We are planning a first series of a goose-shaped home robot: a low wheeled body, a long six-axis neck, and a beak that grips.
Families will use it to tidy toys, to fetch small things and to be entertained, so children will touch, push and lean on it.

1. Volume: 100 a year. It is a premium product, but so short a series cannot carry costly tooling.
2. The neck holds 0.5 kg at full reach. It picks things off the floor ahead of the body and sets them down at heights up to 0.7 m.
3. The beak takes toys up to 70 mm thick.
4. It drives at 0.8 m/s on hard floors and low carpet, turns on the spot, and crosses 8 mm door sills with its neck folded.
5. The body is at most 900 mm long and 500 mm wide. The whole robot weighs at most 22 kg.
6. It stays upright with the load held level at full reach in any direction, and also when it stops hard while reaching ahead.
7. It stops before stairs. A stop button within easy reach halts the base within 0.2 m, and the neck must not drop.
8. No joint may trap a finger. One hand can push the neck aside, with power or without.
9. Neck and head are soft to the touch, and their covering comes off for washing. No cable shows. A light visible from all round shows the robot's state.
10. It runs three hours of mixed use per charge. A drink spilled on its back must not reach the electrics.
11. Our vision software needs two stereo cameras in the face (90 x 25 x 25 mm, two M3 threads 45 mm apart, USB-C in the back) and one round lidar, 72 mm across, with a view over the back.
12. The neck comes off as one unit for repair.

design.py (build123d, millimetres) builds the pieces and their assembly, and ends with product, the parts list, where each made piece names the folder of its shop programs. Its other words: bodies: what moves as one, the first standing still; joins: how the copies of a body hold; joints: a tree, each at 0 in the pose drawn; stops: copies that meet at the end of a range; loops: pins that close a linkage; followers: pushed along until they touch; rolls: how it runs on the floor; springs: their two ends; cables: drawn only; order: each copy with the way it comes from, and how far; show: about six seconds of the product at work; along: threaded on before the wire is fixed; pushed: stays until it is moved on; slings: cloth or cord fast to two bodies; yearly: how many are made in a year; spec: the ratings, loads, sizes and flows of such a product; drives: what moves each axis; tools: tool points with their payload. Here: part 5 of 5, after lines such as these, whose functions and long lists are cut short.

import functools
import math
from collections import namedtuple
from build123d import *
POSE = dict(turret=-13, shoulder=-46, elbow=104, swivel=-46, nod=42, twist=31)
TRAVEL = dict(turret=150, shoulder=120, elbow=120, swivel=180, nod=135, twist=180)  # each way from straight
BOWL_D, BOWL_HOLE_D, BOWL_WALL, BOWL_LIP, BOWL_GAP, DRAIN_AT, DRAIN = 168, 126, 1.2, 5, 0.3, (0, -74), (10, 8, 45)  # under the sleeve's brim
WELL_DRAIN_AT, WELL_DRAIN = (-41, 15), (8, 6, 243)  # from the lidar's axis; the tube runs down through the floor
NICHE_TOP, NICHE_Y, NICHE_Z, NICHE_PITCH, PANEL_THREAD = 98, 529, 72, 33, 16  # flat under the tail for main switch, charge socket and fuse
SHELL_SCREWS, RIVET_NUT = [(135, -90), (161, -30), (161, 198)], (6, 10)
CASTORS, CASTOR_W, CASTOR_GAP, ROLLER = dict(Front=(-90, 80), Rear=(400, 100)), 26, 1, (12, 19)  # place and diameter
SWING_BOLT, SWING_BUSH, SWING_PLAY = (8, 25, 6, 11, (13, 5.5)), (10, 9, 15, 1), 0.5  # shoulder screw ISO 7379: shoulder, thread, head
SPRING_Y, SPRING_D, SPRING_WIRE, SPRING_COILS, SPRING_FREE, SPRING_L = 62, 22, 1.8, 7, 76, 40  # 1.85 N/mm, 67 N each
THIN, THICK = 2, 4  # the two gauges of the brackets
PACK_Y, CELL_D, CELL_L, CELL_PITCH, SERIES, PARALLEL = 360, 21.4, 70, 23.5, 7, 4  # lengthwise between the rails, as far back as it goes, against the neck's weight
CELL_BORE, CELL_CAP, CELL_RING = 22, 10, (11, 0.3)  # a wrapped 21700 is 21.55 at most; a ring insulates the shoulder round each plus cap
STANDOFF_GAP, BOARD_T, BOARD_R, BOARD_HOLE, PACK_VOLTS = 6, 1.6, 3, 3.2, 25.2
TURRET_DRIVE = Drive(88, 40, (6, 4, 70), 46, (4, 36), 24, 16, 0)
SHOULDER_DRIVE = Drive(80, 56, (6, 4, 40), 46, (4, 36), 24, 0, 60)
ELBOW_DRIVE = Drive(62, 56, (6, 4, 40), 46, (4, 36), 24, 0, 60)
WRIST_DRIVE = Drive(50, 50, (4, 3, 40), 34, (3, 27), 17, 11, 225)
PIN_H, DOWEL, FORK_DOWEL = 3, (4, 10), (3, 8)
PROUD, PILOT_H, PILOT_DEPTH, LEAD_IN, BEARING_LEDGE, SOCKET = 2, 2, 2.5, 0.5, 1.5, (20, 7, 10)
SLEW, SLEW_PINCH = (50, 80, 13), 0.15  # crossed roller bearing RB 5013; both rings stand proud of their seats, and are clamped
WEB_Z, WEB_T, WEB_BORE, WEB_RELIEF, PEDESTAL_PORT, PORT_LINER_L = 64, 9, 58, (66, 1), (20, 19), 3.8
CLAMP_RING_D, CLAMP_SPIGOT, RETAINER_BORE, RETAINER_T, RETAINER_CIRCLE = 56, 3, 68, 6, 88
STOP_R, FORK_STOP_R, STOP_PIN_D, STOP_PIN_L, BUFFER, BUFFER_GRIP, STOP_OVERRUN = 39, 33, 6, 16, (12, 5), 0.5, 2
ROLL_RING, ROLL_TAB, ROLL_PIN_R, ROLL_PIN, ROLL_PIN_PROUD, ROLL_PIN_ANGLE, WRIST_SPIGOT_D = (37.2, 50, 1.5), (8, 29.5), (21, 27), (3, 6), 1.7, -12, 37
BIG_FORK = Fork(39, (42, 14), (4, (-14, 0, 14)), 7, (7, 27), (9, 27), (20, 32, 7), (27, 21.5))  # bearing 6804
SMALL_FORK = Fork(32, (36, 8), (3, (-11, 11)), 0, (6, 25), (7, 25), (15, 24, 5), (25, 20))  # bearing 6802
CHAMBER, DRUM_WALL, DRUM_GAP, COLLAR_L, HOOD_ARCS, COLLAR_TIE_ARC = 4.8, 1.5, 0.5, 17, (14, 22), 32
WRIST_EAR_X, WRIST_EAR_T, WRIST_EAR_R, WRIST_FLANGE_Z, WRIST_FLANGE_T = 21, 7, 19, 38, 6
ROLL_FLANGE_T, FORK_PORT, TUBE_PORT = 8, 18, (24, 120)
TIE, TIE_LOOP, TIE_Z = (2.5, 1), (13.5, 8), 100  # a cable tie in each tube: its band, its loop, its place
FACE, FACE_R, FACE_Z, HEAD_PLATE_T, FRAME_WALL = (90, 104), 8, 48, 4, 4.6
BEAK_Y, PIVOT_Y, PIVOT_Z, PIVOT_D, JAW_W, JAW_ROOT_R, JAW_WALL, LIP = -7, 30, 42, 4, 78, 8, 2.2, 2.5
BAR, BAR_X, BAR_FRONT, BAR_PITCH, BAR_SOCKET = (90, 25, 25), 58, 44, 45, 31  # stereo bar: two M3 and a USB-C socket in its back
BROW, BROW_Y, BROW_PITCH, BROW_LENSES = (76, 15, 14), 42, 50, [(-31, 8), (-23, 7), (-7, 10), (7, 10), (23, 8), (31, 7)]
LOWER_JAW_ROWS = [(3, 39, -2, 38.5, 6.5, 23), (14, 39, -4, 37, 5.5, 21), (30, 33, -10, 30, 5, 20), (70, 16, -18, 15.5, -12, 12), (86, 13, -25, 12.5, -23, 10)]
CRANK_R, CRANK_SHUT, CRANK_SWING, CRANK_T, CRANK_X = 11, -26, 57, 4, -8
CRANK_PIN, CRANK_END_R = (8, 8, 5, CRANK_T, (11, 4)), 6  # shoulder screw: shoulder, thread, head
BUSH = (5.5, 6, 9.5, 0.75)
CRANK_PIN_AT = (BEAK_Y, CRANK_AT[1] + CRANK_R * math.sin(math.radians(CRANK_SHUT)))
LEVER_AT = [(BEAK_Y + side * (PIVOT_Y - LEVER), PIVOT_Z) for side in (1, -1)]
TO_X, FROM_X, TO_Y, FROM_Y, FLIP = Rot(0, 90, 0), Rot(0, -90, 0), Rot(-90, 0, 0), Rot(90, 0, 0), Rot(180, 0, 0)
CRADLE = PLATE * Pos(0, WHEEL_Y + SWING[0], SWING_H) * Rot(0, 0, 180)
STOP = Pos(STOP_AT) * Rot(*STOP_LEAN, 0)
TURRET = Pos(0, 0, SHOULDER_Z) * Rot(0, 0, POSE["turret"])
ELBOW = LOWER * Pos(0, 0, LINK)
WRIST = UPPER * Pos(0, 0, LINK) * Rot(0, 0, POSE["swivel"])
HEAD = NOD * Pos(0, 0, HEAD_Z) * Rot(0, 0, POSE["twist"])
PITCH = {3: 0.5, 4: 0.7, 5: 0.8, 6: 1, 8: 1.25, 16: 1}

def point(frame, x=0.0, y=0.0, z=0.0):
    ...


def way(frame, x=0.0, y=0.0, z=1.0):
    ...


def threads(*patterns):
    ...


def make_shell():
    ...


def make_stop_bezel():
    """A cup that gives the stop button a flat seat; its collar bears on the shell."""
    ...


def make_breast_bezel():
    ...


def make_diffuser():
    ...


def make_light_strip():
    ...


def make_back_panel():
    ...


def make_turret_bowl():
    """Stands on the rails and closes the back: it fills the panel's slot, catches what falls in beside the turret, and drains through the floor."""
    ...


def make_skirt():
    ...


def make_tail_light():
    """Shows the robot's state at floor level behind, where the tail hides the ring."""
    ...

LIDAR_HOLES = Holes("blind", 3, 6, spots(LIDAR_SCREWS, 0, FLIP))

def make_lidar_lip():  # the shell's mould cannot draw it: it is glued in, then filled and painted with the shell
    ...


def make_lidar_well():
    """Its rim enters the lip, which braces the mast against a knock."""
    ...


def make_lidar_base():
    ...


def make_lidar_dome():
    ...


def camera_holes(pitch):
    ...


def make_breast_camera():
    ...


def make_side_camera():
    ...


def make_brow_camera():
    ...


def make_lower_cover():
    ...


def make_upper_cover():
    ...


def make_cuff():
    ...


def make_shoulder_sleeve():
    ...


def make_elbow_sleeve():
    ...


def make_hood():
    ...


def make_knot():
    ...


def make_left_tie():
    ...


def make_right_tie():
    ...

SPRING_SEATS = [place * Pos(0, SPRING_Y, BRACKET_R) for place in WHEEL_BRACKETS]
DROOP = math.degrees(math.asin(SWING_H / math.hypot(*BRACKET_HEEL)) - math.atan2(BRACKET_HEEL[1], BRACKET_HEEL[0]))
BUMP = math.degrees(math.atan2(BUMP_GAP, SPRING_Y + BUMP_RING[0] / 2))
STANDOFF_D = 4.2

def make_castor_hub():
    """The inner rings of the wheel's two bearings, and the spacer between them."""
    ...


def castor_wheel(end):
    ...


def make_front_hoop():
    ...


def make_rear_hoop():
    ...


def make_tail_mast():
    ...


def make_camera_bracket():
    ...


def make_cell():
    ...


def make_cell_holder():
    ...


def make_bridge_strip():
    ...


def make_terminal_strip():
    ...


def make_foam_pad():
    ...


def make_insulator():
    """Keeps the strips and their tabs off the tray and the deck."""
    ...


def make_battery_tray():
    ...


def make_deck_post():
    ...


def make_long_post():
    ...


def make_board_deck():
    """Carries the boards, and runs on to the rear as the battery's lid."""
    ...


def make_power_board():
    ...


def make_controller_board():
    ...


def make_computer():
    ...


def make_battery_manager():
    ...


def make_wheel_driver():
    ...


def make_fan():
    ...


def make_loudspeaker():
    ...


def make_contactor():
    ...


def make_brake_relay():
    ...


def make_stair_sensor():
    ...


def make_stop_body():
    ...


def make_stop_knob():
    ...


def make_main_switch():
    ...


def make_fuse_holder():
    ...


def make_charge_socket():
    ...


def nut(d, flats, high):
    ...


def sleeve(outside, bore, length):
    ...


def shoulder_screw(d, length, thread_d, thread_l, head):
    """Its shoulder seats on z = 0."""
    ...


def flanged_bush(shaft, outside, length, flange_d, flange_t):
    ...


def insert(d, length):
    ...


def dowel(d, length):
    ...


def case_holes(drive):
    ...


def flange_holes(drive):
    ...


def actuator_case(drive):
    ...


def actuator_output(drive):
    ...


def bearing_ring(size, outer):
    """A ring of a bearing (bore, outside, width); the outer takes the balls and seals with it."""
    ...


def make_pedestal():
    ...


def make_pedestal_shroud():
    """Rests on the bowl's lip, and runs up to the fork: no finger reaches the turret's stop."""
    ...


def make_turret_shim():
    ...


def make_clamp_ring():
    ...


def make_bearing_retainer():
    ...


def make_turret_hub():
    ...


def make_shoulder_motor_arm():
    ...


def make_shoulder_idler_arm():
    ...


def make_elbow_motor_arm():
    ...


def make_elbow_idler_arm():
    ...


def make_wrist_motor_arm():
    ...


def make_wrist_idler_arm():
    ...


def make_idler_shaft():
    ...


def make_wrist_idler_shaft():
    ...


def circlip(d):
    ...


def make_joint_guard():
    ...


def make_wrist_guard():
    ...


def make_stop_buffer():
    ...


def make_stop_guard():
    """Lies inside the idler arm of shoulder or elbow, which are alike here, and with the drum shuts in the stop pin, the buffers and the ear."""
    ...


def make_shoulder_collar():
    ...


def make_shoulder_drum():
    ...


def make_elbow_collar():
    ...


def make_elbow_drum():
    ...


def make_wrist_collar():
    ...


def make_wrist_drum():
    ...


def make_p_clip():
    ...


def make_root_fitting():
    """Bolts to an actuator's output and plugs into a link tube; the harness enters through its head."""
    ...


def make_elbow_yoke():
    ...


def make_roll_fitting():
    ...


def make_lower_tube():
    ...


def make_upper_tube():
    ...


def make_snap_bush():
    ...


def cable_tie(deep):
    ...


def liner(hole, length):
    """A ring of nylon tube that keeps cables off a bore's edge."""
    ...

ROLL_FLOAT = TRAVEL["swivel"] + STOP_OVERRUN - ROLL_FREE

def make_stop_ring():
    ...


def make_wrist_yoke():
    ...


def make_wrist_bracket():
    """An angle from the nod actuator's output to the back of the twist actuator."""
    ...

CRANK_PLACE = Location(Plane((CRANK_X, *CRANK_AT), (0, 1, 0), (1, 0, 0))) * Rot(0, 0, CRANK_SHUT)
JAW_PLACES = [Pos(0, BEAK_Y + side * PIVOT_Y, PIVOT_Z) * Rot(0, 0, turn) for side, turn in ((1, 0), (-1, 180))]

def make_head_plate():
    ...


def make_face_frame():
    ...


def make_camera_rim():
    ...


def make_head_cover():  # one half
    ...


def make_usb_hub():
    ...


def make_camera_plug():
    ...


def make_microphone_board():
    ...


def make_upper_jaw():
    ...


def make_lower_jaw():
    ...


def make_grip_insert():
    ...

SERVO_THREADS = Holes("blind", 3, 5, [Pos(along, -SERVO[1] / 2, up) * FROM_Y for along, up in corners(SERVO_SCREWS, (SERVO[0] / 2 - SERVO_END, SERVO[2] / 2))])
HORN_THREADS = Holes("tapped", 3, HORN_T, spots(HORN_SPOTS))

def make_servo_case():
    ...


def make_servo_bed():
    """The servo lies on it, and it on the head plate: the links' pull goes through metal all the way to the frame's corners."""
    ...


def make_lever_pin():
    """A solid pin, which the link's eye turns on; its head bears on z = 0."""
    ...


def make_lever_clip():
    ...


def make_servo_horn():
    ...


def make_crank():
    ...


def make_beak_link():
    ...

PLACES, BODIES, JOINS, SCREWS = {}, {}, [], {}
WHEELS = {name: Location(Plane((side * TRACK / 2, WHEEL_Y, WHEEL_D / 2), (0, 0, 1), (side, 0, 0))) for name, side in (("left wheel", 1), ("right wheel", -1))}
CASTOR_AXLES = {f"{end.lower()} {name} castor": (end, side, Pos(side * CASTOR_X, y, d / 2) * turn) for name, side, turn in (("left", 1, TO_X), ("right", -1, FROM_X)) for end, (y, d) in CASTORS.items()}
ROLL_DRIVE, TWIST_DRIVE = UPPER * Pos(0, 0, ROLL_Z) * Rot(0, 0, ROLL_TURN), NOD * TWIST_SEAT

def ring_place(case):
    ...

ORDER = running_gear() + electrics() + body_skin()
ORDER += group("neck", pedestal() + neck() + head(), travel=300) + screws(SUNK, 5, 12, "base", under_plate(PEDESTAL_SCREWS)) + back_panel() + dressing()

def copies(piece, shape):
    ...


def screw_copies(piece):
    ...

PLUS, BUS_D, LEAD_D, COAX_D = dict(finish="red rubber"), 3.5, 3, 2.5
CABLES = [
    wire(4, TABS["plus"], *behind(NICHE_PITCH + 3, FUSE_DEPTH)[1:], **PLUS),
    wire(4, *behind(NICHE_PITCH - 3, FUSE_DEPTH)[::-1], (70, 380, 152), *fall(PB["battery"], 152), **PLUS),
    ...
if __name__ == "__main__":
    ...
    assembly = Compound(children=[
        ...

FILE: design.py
        *copies("Front castor hub", make_castor_hub()),  # Front castor hub
        *copies("Front castor wheel", castor_wheel("Front")),  # Front castor wheel
        *copies("Rear castor hub", make_castor_hub()),  # Rear castor hub
        *copies("Rear castor wheel", castor_wheel("Rear")),  # Rear castor wheel
        *copies("Stair sensor", make_stair_sensor()),  # Stair sensor
        *copies("Fan", make_fan()),  # Fan
        *copies("Loudspeaker", make_loudspeaker()),  # Loudspeaker
        *copies("Contactor", make_contactor()),  # Contactor
        *copies("Brake relay", make_brake_relay()),  # Brake relay
        *copies("Fuse holder", make_fuse_holder()),  # Fuse holder
        *copies("Cell holder", make_cell_holder()),  # Cell holder
        *copies("Cell", make_cell()),  # Cell
        *copies("Cell ring", sleeve(CELL_D - 1, CELL_RING[0], CELL_RING[1])),  # Cell ring

        *copies("Bridge strip", make_bridge_strip()),  # Bridge strip
        *copies("Terminal strip", make_terminal_strip()),  # Terminal strip
        *copies("Battery tray", make_battery_tray()),  # Battery tray
        *copies("Deck post", make_deck_post()),  # Deck post
        *copies("Long post", make_long_post()),  # Long post
        *copies("Insulator", make_insulator()),  # Insulator
        *copies("Foam pad", make_foam_pad()),  # Foam pad
        *copies("Board deck", make_board_deck()),  # Board deck
        *copies("Standoff", sleeve(STANDOFF_D, 3, THIN + STANDOFF_GAP)),  # Standoff
        *copies("Computer", make_computer()),  # Computer
        *copies("Power board", make_power_board()),  # Power board
        *copies("Controller board", make_controller_board()),  # Controller board
        *copies("Battery manager", make_battery_manager()),  # Battery manager
        *copies("Wheel driver", make_wheel_driver()),  # Wheel driver
        *copies("Front hoop", make_front_hoop()),  # Front hoop
        *copies("Rear hoop", make_rear_hoop()),  # Rear hoop
        *copies("Tail mast", make_tail_mast()),  # Tail mast
        *copies("Lidar well", make_lidar_well()),  # Lidar well
        *copies("Well drain", sleeve(*WELL_DRAIN)),  # Well drain
        *copies("Lidar base", make_lidar_base()),  # Lidar base
        *copies("Lidar dome", make_lidar_dome()),  # Lidar dome
        *copies("Camera bracket", make_camera_bracket()),  # Camera bracket
        *copies("Breast camera", make_breast_camera()),  # Breast camera
        *copies("Skirt", make_skirt()),  # Skirt
        *copies("Rivet nut", sleeve(RIVET_NUT[0], 4, RIVET_NUT[1])),  # Rivet nut
        *copies("Stop button", make_stop_body()),  # Stop button
        *copies("Stop knob", make_stop_knob()),  # Stop knob
        *copies("Main switch", make_main_switch()),  # Main switch
        *copies("Charge socket", make_charge_socket()),  # Charge socket
        *copies("Tail light", make_tail_light()),  # Tail light
        *copies("Panel nut", nut(PANEL_THREAD, 19, 3)),  # Panel nut
        *copies("Shell", make_shell()),  # Shell
        *copies("Stop bezel", make_stop_bezel()),  # Stop bezel
        *copies("Breast bezel", make_breast_bezel()),  # Breast bezel
        *copies("Lidar lip", make_lidar_lip()),  # Lidar lip
        *copies("Ring diffuser", make_diffuser()),  # Ring diffuser
        *copies("Light strip", make_light_strip()),  # Light strip
        *copies("Back panel", make_back_panel()),  # Back panel
        *copies("Turret bowl", make_turret_bowl()),  # Turret bowl
        *copies("Drain tube", sleeve(*DRAIN)),  # Drain tube
        *copies("Pedestal", make_pedestal()),  # Pedestal
        *copies("Pedestal shroud", make_pedestal_shroud()),  # Pedestal shroud
        *copies("P-clip", make_p_clip()),  # P-clip
        *copies("Port liner", liner(PEDESTAL_PORT[0], PORT_LINER_L)),  # Port liner
        *copies("Dowel", dowel(*DOWEL)),  # Dowel
        *copies("Fork dowel", dowel(*FORK_DOWEL)),  # Fork dowel
        *copies("Turret shim", make_turret_shim()),  # Turret shim
        *copies("Turret actuator case", actuator_case(TURRET_DRIVE)),  # Turret actuator case
        *copies("Turret actuator output", actuator_output(TURRET_DRIVE)),  # Turret actuator output
        *copies("Clamp ring", make_clamp_ring()),  # Clamp ring
        *copies("Slewing ring outer", bearing_ring(SLEW, True)),  # Slewing ring outer
        *copies("Slewing ring inner", bearing_ring(SLEW, False)),  # Slewing ring inner
        *copies("Bearing retainer", make_bearing_retainer()),  # Bearing retainer
        *copies("Turret buffer pin", dowel(STOP_PIN_D, RETAINER_T + BUFFER[1] - 1)),  # Turret buffer pin
        *copies("Stop buffer", make_stop_buffer()),  # Stop buffer
        *copies("Turret hub", make_turret_hub()),  # Turret hub
        *copies("Stop pin", dowel(STOP_PIN_D, STOP_PIN_L)),  # Stop pin
        *copies("Root fitting", make_root_fitting()),  # Root fitting
        *copies("Shoulder motor arm", make_shoulder_motor_arm()),  # Shoulder motor arm
        *copies("Shoulder actuator case", actuator_case(SHOULDER_DRIVE)),  # Shoulder actuator case
        *copies("Shoulder actuator output", actuator_output(SHOULDER_DRIVE)),  # Shoulder actuator output
        *copies("Idler shaft", make_idler_shaft()),  # Idler shaft
        *copies("Shoulder idler arm", make_shoulder_idler_arm()),  # Shoulder idler arm
        *copies("Idler bearing outer", bearing_ring(BIG_FORK.bearing, True)),  # Idler bearing outer
        *copies("Idler bearing inner", bearing_ring(BIG_FORK.bearing, False)),  # Idler bearing inner
        *copies("Buffer pin", dowel(STOP_PIN_D, BIG_FORK.idler_arm[0] + BUFFER[1])),  # Buffer pin
        *copies("Idler circlip", circlip(BIG_FORK.bearing[0])),  # Idler circlip
        *copies("Joint guard", make_joint_guard()),  # Joint guard
        *copies("Elbow yoke", make_elbow_yoke()),  # Elbow yoke
        *copies("Lower tube", make_lower_tube()),  # Lower tube
        *copies("Cable tie", cable_tie(TIE_LOOP[0])),  # Cable tie
        *copies("Drum tie", cable_tie(DRUM_WALL + BUS_D)),  # Drum tie
        *copies("Shoulder collar", make_shoulder_collar()),  # Shoulder collar
        *copies("Shoulder drum", make_shoulder_drum()),  # Shoulder drum
        *copies("Elbow collar", make_elbow_collar()),  # Elbow collar
        *copies("Elbow drum", make_elbow_drum()),  # Elbow drum
        *copies("Wrist collar", make_wrist_collar()),  # Wrist collar
        *copies("Wrist drum", make_wrist_drum()),  # Wrist drum
        *copies("Stop guard", make_stop_guard()),  # Stop guard
        *copies("Stop ring", make_stop_ring()),  # Stop ring
        *copies("Roll stop pin", dowel(*ROLL_PIN)),  # Roll stop pin
        *copies("Lower cover", make_lower_cover()),  # Lower cover
        *copies("Cuff", make_cuff()),  # Cuff
        *copies("Elbow motor arm", make_elbow_motor_arm()),  # Elbow motor arm
        *copies("Elbow actuator case", actuator_case(ELBOW_DRIVE)),  # Elbow actuator case
        *copies("Elbow actuator output", actuator_output(ELBOW_DRIVE)),  # Elbow actuator output
        *copies("Elbow idler arm", make_elbow_idler_arm()),  # Elbow idler arm
        *copies("Roll fitting", make_roll_fitting()),  # Roll fitting
        *copies("Long liner", liner(WRIST_DRIVE.pilot, ROLL_FLANGE_T - PILOT_H)),  # Long liner
        *copies("Wrist actuator case", actuator_case(WRIST_DRIVE)),  # Wrist actuator case
        *copies("Wrist actuator output", actuator_output(WRIST_DRIVE)),  # Wrist actuator output
        *copies("Upper tube", make_upper_tube()),  # Upper tube
        *copies("Snap bush", make_snap_bush()),  # Snap bush
        *copies("Upper cover", make_upper_cover()),  # Upper cover
        *copies("Wrist yoke", make_wrist_yoke()),  # Wrist yoke
        *copies("Wrist bracket", make_wrist_bracket()),  # Wrist bracket
        *copies("Short liner", liner(WRIST_DRIVE.pilot, WRIST_FLANGE_T - PILOT_H)),  # Short liner
        *copies("Wrist motor arm", make_wrist_motor_arm()),  # Wrist motor arm
        *copies("Wrist idler shaft", make_wrist_idler_shaft()),  # Wrist idler shaft
        *copies("Wrist idler arm", make_wrist_idler_arm()),  # Wrist idler arm
        *copies("Wrist idler bearing outer", bearing_ring(SMALL_FORK.bearing, True)),  # Wrist idler bearing outer
        *copies("Wrist idler bearing inner", bearing_ring(SMALL_FORK.bearing, False)),  # Wrist idler bearing inner
        *copies("Wrist idler circlip", circlip(SMALL_FORK.bearing[0])),  # Wrist idler circlip
        *copies("Wrist guard", make_wrist_guard()),  # Wrist guard
        *copies("Beak servo", make_servo_case()),  # Beak servo
        *copies("Servo horn", make_servo_horn()),  # Servo horn
        *copies("Crank", make_crank()),  # Crank
        *copies("Servo bed", make_servo_bed()),  # Servo bed
        *copies("Face frame", make_face_frame()),  # Face frame
        *copies("Insert M3", insert(3, 4)),  # Insert M3
        *copies("Upper jaw", make_upper_jaw()),  # Upper jaw
        *copies("Grip insert", make_grip_insert()),  # Grip insert
        *copies("Jaw bush", flanged_bush(PIVOT_D, *BUSH)),  # Jaw bush
        *copies("Beak link", make_beak_link()),  # Beak link
        *copies("Lever pin", make_lever_pin()),  # Lever pin
        *copies("Lever clip", make_lever_clip()),  # Lever clip
        *copies("Lower jaw", make_lower_jaw()),  # Lower jaw
        *copies("Pivot pin", dowel(PIVOT_D, FACE[0])),  # Pivot pin
        *copies("Crank pin", shoulder_screw(*CRANK_PIN)),  # Crank pin
        *copies("Microphone board", make_microphone_board()),  # Microphone board
        *copies("Camera rim", make_camera_rim()),  # Camera rim
        *copies("Side camera", make_side_camera()),  # Side camera
        *copies("Camera plug", make_camera_plug()),  # Camera plug
        *copies("Brow camera", make_brow_camera()),  # Brow camera
        *copies("Head plate", make_head_plate()),  # Head plate
        *copies("USB hub", make_usb_hub()),  # USB hub
        *copies("Head cover", make_head_cover()),  # Head cover
        *copies("Shoulder sleeve", make_shoulder_sleeve()),  # Shoulder sleeve
        *copies("Elbow sleeve", make_elbow_sleeve()),  # Elbow sleeve
        *copies("Hood", make_hood()),  # Hood
        *copies("Knot", make_knot()),  # Knot
        *copies("Left tie", make_left_tie()),  # Left tie
        *copies("Right tie", make_right_tie()),  # Right tie
        *screw_copies("Countersunk screw M3x8"),  # Countersunk screw M3x8
        *screw_copies("Countersunk screw M3x10"),  # Countersunk screw M3x10
        *screw_copies("Countersunk screw M3x12"),  # Countersunk screw M3x12
        *screw_copies("Countersunk screw M3x16"),  # Countersunk screw M3x16
        *screw_copies("Countersunk screw M4x8"),  # Countersunk screw M4x8
        *screw_copies("Countersunk screw M4x10"),  # Countersunk screw M4x10
        *screw_copies("Countersunk screw M4x12"),  # Countersunk screw M4x12
        *screw_copies("Countersunk screw M4x16"),  # Countersunk screw M4x16
        *screw_copies("Countersunk screw M5x12"),  # Countersunk screw M5x12
        *screw_copies("Cap screw M3x5"),  # Cap screw M3x5
        *screw_copies("Cap screw M3x8"),  # Cap screw M3x8
        *screw_copies("Cap screw M3x10"),  # Cap screw M3x10
        *screw_copies("Cap screw M3x12"),  # Cap screw M3x12
        *screw_copies("Cap screw M3x14"),  # Cap screw M3x14
        *screw_copies("Cap screw M4x10"),  # Cap screw M4x10
        *screw_copies("Cap screw M4x16"),  # Cap screw M4x16
        *screw_copies("Cap screw M4x30"),  # Cap screw M4x30
        *screw_copies("Cap screw M5x16"),  # Cap screw M5x16
        *screw_copies("Cap screw M8x35"),  # Cap screw M8x35
        *screw_copies("Button screw M3x6"),  # Button screw M3x6
        *screw_copies("Button screw M3x10"),  # Button screw M3x10
        *screw_copies("Button screw M4x6"),  # Button screw M4x6
        *screw_copies("Button screw M4x8"),  # Button screw M4x8
        *screw_copies("Button screw M5x35"),  # Button screw M5x35
    ])


# ================================================================ product
def made(material, finish, *pieces, **more):
    return {piece: {"folder": piece.lower().replace(" ", "_"), "material": material, "finish": finish, **more} for piece in pieces}


def unit(name, finish, grams, *patterns, **more):
    return {"bought": name, "finish": finish, "grams": grams, **({"threads": threads(*patterns)} if patterns else {}), **more}


def actuator(title, drive, name, grams):
    return {f"{title} actuator case": unit(name, "black anodised aluminium", 0.85 * grams, case_holes(drive)), f"{title} actuator output": unit(name, "steel", 0.15 * grams, flange_holes(drive))}


def castor(end, grams):
    name = f"double omni wheel {CASTORS[end][1]} x {CASTOR_W}, ball bearings with an 8 bore, 200 N"
    return {f"{end} castor hub": unit(name, "steel", 9), f"{end} castor wheel": unit(name, "grey rubber", grams)}


def thread(d, male, z0, z1):
    return [{"male": male, "d": d, "pitch": PITCH[d], "from": [0, 0, z0], "to": [0, 0, z1]}]


def hinge(name, parent, child, frame, travel=None, pose=0, **more):
    return {"name": name, "type": "hinge", "on": parent, "moves": child, "at": point(frame), "axis": way(frame), **({"range": [-travel - pose, travel - pose]} if travel else {}), **more}


def axis(name, parent, child, frame):
    return hinge(name, parent, child, frame, TRAVEL[name], POSE[name])


def posed(**angles):
    return {name: angle - POSE[name] for name, angle in angles.items()}


def drive(joint, title, copy, rated, peak, speed):
    return {"joint": joint, "by": [f"{title} actuator case-{copy}", f"{title} actuator output-{copy}"], "rated": rated, "peak": peak, "speed": speed, "brake": joint != "turret"}


WHITE, RED, ORANGE, BLACK = "#f1eeec", "#d8102c", "#f57c14", "black plastic"
HUB_MOTOR, STOP_BUTTON = "brushless hub motor 150 mm, 24 V 100 W, with encoder and tyre", "latching stop button 16 mm, 2 NC, 24 V 3 A"
LIDAR_UNIT, BEAK_SERVO, SLEWING_RING = "dome lidar 360 deg, 12 V 6.5 W, Ethernet", "CAN bus servo 24 V 15 W, 2 N m, absolute encoder", "crossed roller bearing RB 5013, sealed"
PIECES = {
    **made("PA6", f"{WHITE} paint", "Shell"),
    **made("ABS", f"{WHITE} plastic", "Back panel", "Skirt"),
    **made("acrylic", "#cfe2ff plastic", "Ring diffuser"),
    **made("PA12", f"{WHITE} paint", "Breast bezel", "Lidar lip", "Lower cover", "Upper cover", "Camera rim", "Turret bowl"),
    **made("PA12", BLACK, "Lidar well", "Cell holder", "Joint guard", "Wrist guard", "Face frame", "Head cover", "Pedestal shroud", "Stop guard",
           *(f"{joint} {half}" for joint in ("Shoulder", "Elbow", "Wrist") for half in ("collar", "drum"))),  # dyed black
    **made("PA12", f"{ORANGE} paint", "Upper jaw", "Lower jaw"),
    **made("PA12", "yellow paint", "Stop bezel"),
    **made("rubber", "black rubber", "Cuff", "Stop buffer", "Bump ring", "Grip insert"),
    **made("PET", "white plastic", "Insulator"),
    **made("foam", "dark grey foam", "Foam pad"),
    **made("fabric", f"{RED} fabric", "Shoulder sleeve", "Elbow sleeve", "Hood", "Knot", "Left tie", "Right tie"),
    **made("aluminium 5052-H32", f"{WHITE} paint", "Floor plate"),
    **made("aluminium 5052-H32", "aluminium", "Front hoop", "Rear hoop", "Tail mast", "Camera bracket", "Battery tray", "Board deck", "Head plate", "Beak link"),
    **made("aluminium 6061-T6", "aluminium", "Wheel bracket", "Deck post", "Long post", "Castor boss", "Pedestal", "Clamp ring", "Turret hub", "Root fitting", "Elbow yoke", "Roll fitting", "Wrist yoke", "Wrist bracket",
           "Axle cap", "Servo bed", "Cross bar", "Swing block", "Spring post", "Bearing retainer", *(f"{joint} {side} arm" for joint in ("Shoulder", "Elbow", "Wrist") for side in ("motor", "idler"))),
    **made("aluminium 6063-T6", "aluminium", "Lower tube", "Upper tube", "Rail"),
    **made("free-cutting steel 11SMnPb30", "blackened steel", "Idler shaft", "Wrist idler shaft"),
    **made("structural steel S355", "blackened steel", "Crank"),
    **made("spring steel", "blackened steel", "Wheel spring"),
    **made("stainless steel 304", "stainless steel", "Turret shim", "Stop ring"),
    **made("nickel silver", "nickel", "Bridge strip", "Terminal strip"),
    **made("FR4", "green", "Power board", "Controller board"),
    **actuator("Turret", TURRET_DRIVE, "hollow-shaft actuator 24 V 150 W: brushless, 9:1 planetary, two encoders, CAN driver that shorts the windings when its supply fails", 620),
    **actuator("Shoulder", SHOULDER_DRIVE, "actuator 24 V 150 W: brushless, 25:1 planetary, spring brake that slips at 28 N m, two encoders, CAN driver", 750),
    **actuator("Elbow", ELBOW_DRIVE, "actuator 24 V 80 W: brushless, 25:1 planetary, spring brake that slips at 13 N m, two encoders, CAN driver", 420),
    **actuator("Wrist", WRIST_DRIVE, "hollow-shaft actuator 24 V 40 W: brushless, 10:1 planetary, spring brake that slips at 4 N m, two encoders (multi-turn at the output), CAN driver", 310),
    "Hub stator": unit(HUB_MOTOR, "steel", 800),
    "Hub rotor": unit(HUB_MOTOR, "black anodised aluminium", 400),
    "Tyre": unit(HUB_MOTOR, "dark grey rubber", 200),
    **castor("Front", 80),
    **castor("Rear", 110),
    "Castor washer": {"bought": "ISO7089 M8"},
    "Swing bolt": unit("shoulder screw ISO 7379 8 x 25, M6", "blackened steel", 17, threads=thread(SWING_BOLT[2], True, 0, -SWING_BOLT[3])),
    "Swing bush": unit("flanged plain bush 8 x 10 x 10", "dark grey plastic", 0.5, material="acetal (POM)"),
    "Slewing ring outer": unit(SLEWING_RING, "steel", 170),
    "Slewing ring inner": unit(SLEWING_RING, "steel", 100),
    **{f"{size} bearing {ring}": {"bought": f"BEARING {number}"} for size, number in (("Idler", 6804), ("Wrist idler", 6802)) for ring in ("outer", "inner")},
    "Idler circlip": unit("circlip DIN 471 20 x 1.2", "blackened steel", 1.3, flexible=True),
    "Wrist idler circlip": unit("circlip DIN 471 15 x 1", "blackened steel", 0.7, flexible=True),
    "Cell": unit("lithium-ion cell 21700, 3.6 V 4.5 Ah", "#3a7d5c plastic", 69, material="steel DC01"),  # the material is that of its can
    "Cell ring": unit("self-adhesive fish-paper insulating ring for a 21700", "green plastic", 0.08),
    "Computer": unit("computer with graphics processor and fan, 12 V 25 W", BLACK, 175),
    "Battery manager": unit("battery management board 7S 40 A with protection, precharge, balancing, thermistor, isolated UART and a fused charge port with blocking diode", "blue plastic", 55),
    "Wheel driver": unit("two-channel brushless driver 24 V 2 x 15 A, CAN", "blue plastic", 50),
    "Contactor": unit("DC contactor 40 A for capacitive loads, coil 24 V (18 to 32) 1.5 W", BLACK, 45),
    "Fuse holder": unit("panel fuse holder 30 A with a slow fuse 6.3 x 32, 20 A 32 V", BLACK, 18, threads=thread(PANEL_THREAD, True, 0, -12)),
    "Brake relay": unit("flange-mounted relay, two changeover contacts 10 A 30 V, coil 24 V (18 to 32) 0.9 W", BLACK, 35),
    "Fan": unit("fan 40 x 10, 12 V 1 W", BLACK, 14),
    "Loudspeaker": unit("loudspeaker 50 mm, 8 ohm 2 W", BLACK, 45),
    "Stair sensor": unit("time-of-flight sensor 5 V 0.1 W, 100 Hz, addressable I2C with two sockets", BLACK, 2),
    "Stop button": unit(STOP_BUTTON, "yellow plastic", 10, threads=thread(PANEL_THREAD, True, 0, -12)),
    "Stop knob": unit(STOP_BUTTON, "red plastic", 5),
    "Main switch": unit("latching push switch 16 mm, 24 V 3 A", "stainless steel", 15, threads=thread(PANEL_THREAD, True, 0, -12)),
    "Charge socket": unit("panel socket GX16, 2 poles, 30 V 7 A", "nickel", 12, threads=thread(PANEL_THREAD, True, 0, -12)),
    "Panel nut": unit("panel nut M16 x 1", "nickel", 2.5, threads=thread(PANEL_THREAD, False, 0, 3)),
    "Rivet nut": unit("rivet nut M4, flush head", "zinc steel", 1.2, threads=thread(4, False, 0, RIVET_NUT[1])),
    "Light strip": unit("top-emitting COB LED strip, 3 mm wide, 5 V 5 W, self-adhesive", "white plastic", 10),
    "Tail light": unit("opal LED bar 80 x 8 x 4, 5 V 0.5 W, splashproof, self-adhesive", "white plastic", 4),
    "Lidar base": unit(LIDAR_UNIT, BLACK, 220, LIDAR_HOLES),
    "Lidar dome": unit(LIDAR_UNIT, "#050508 glossy plastic", 45),
    "Breast camera": unit("depth camera 5 V 2 W, USB 3", BLACK, 80, camera_holes(BAR_PITCH)),
    "Side camera": unit("stereo camera 90 x 25 x 25, 5 V 2 W, USB 3", BLACK, 72, camera_holes(BAR_PITCH)),
    "Brow camera": unit("camera bar with lamps, 5 V 1.5 W, USB", BLACK, 20, camera_holes(BROW_PITCH)),
    "USB hub": unit("self-powered USB 3 hub, four ports, with redriver and fused converter from 24 V to 5 V 3 A, 1 W", BLACK, 14),
    "Camera plug": unit("angled USB-C plug on its micro-coax lead", BLACK, 3),
    "Microphone board": unit("USB microphone pair 5 V 0.2 W", BLACK, 1.5),
    "Beak servo": unit(BEAK_SERVO, BLACK, 65, SERVO_THREADS),
    "Servo horn": unit(BEAK_SERVO, "aluminium", 3, HORN_THREADS),
    "Jaw bush": unit("flanged plain bush 4 x 5.5 x 6", "dark grey plastic", 0.15, material="acetal (POM)"),
    "Crank pin": unit("shoulder screw 8 x 8, M5 x 4, class 12.9", "blackened steel", 6, threads=thread(CRANK_PIN[2], True, 0, -CRANK_T)),
    "Standoff": {"bought": "STANDOFF M3x8"},
    "Long standoff": {"bought": "STANDOFF M3x10"},
    "Insert M3": {"bought": "INSERT M3x4"},
    "Dowel": {"bought": "ISO2338 4x10"},
    "Fork dowel": {"bought": "ISO2338 3x8"},
    "Stop pin": {"bought": "ISO2338 6x16"},
    "Buffer pin": {"bought": "ISO2338 6x14"},
    "Turret buffer pin": {"bought": "ISO2338 6x10"},
    "Roll stop pin": {"bought": "ISO2338 3x6"},
    "Lever pin": unit("solid headed pin 3 h8, grip 12.2, with a groove for DIN 6799 2.3", "stainless steel", 0.9),
    "Lever clip": {"bought": "DIN6799 2.3"},
    "Pivot pin": unit("ground steel rod 4 h8, cut to 90", "steel", 8.9),
    "Snap bush": unit("nylon snap bush for a 24 hole", BLACK, 0.6, flexible=True),
    "Cable tie": unit("nylon cable tie 2.5 x 100", BLACK, 0.2, flexible=True),
    "Drum tie": unit("nylon cable tie 2.5 x 100", BLACK, 0.2, flexible=True),
    "P-clip": unit("nylon P-clip for a 6.5 bundle", BLACK, 0.5),
    "Drain tube": unit("PVC tube 10 x 1, cut to 45", "white plastic", 1.8),
    "Well drain": unit("PVC tube 8 x 1, cut to 243", "white plastic", 7.5),
    "Port liner": unit("nylon spacer ring 20 x 16", BLACK, 0.5),
    "Long liner": unit("nylon spacer ring 17 x 13 x 6", BLACK, 0.6),
    "Short liner": unit("nylon spacer ring 17 x 13 x 4", BLACK, 0.4),
    **{name: {"bought": f"{standard} M{d}x{length}"} for name, (standard, d, length) in SCREWS.items()},
}
JOINTS = [
    hinge("suspension", "base", "cradle", CRADLE * TO_X, range=[-DROOP, BUMP], holds_by="load", lifted=True),
    *(hinge(name, "cradle", name, Pos(point(wheel)) * TO_X) for name, wheel in WHEELS.items()),
    *(hinge(name, "base", name, Pos(point(axle)) * TO_X) for name, (_, _, axle) in CASTOR_AXLES.items()),
    # Each range is the joint's own; the controller also keeps the neck clear of the body and the floor
    axis("turret", "base", "turret", TURRET),
    axis("shoulder", "turret", "lower link", TURRET * TO_X),
    axis("elbow", "lower link", "upper link", ELBOW * TO_X),
    axis("swivel", "upper link", "wrist", WRIST),
    axis("nod", "wrist", "wrist bracket", WRIST * TO_X),
    axis("twist", "wrist bracket", "head", HEAD),
    *(hinge(f"{name} ring", parent, f"{name} ring", ring_place(case), ROLL_FLOAT) for name, parent, case in (("swivel", "upper link", ROLL_DRIVE), ("twist", "wrist bracket", TWIST_DRIVE))),
    hinge("beak", "head", "crank", HEAD * CRANK_PLACE, range=[0, CRANK_SWING]),
    *(hinge(f"{name} beak link", "crank", f"{name} beak link", HEAD * Pos(0, *CRANK_PIN_AT) * TO_X) for name in ("upper", "lower")),
    *(hinge(f"{name} jaw", "head", f"{name} jaw", HEAD * place * TO_X) for name, place in zip(("upper", "lower"), JAW_PLACES)),
    {"name": "stop", "type": "slide", "on": "base", "moves": "stop knob", "at": point(PLACES["Stop knob"][0]), "axis": -way(STOP), "range": [0, 3], "holds_by": ["Stop knob-1", "Stop button-1"]},
]

product = {
    "name": "Home robot",
    "yearly": 100,
    "pieces": PIECES,
    "bodies": BODIES,
    "joins": JOINS,
    "joints": JOINTS,
    "stops": [{"joint": "suspension", "at": -DROOP, "between": ["Wheel bracket-1", "Floor plate-1"]}, {"joint": "suspension", "at": BUMP, "between": ["Wheel bracket-1", "Bump ring-1"]}],
    "followers": [{"joint": f"{name} ring", "between": [f"Stop ring-{k}", f"Roll stop pin-{pin}"], "pushed": True} for k, (name, pin) in enumerate((("swivel", 2), ("twist", 3)), 1)],
    "springs": [{"copy": f"Wheel spring-{k}", "from": ["cradle", point(place)], "to": ["base", point(place, z=SPRING_L)]} for k, place in enumerate(SPRING_SEATS, 1)],
    "loops": [{"between": [f"{name} beak link", f"{name} jaw"], "at": point(HEAD, 0, *at), "axis": way(HEAD, 1, 0, 0)} for name, at in zip(("upper", "lower"), LEVER_AT)],
    "drives": [
        *({"joint": name, "by": [f"Hub stator-{k}", f"Hub rotor-{k}"], "rated": 3, "peak": 8, "speed": 610} for k, name in enumerate(WHEELS, 1)),
        drive("turret", "Turret", 1, 10, 25, 90),
        drive("shoulder", "Shoulder", 1, 22, 45, 90),
        drive("elbow", "Elbow", 1, 10, 27, 120),
        drive("swivel", "Wrist", 1, 3, 7, 180),
        drive("twist", "Wrist", 2, 3, 7, 180),
        drive("nod", "Wrist", 3, 3, 7, 180),
        {"joint": "beak", "by": ["Beak servo-1", "Servo horn-1"], "rated": 2, "peak": 3, "speed": 120},
    ],
    "tools": [{"on": "Lower jaw-1", "at": point(HEAD, 0, BEAK_Y, PIVOT_Z + LOWER_JAW_ROWS[-1][0]), "payload_kg": 0.5}],
    "rolls": {"along": [0, -1, 0], "wheels": [*([name, f"Tyre-{k}"] for k, name in enumerate(WHEELS, 1)), *([name, *BODIES[name]] for name in CASTOR_AXLES)]},
    # The sleeves are a costume: their elastic hems slip round the pedestal and along the cuffs, and pull off where a joint outruns the cloth
    "slings": [["Shoulder sleeve-1", "base", "lower link"], ["Elbow sleeve-1", "upper link", "lower link"]],
    "cables": CABLES,
    "order": ORDER,
    "show": [
        {"light": True, "seconds": 0.2},
        {"move": {"roll": 250, **posed(turret=0, swivel=0, twist=0)}, "seconds": 1.1},
        {"move": {**posed(shoulder=45, elbow=75, nod=60), "beak": CRANK_SWING}, "seconds": 1.4},
        {"move": {"beak": 20}, "seconds": 0.5},
        {"move": posed(turret=45, shoulder=5, elbow=85, nod=POSE["nod"]), "seconds": 1.2},
        {"move": {"beak": CRANK_SWING}, "seconds": 0.4},
        {"move": {**posed(**POSE), "beak": 0}, "seconds": 1.3},
    ],
    "spec": {"grams": 20000, "volts": PACK_VOLTS},
}
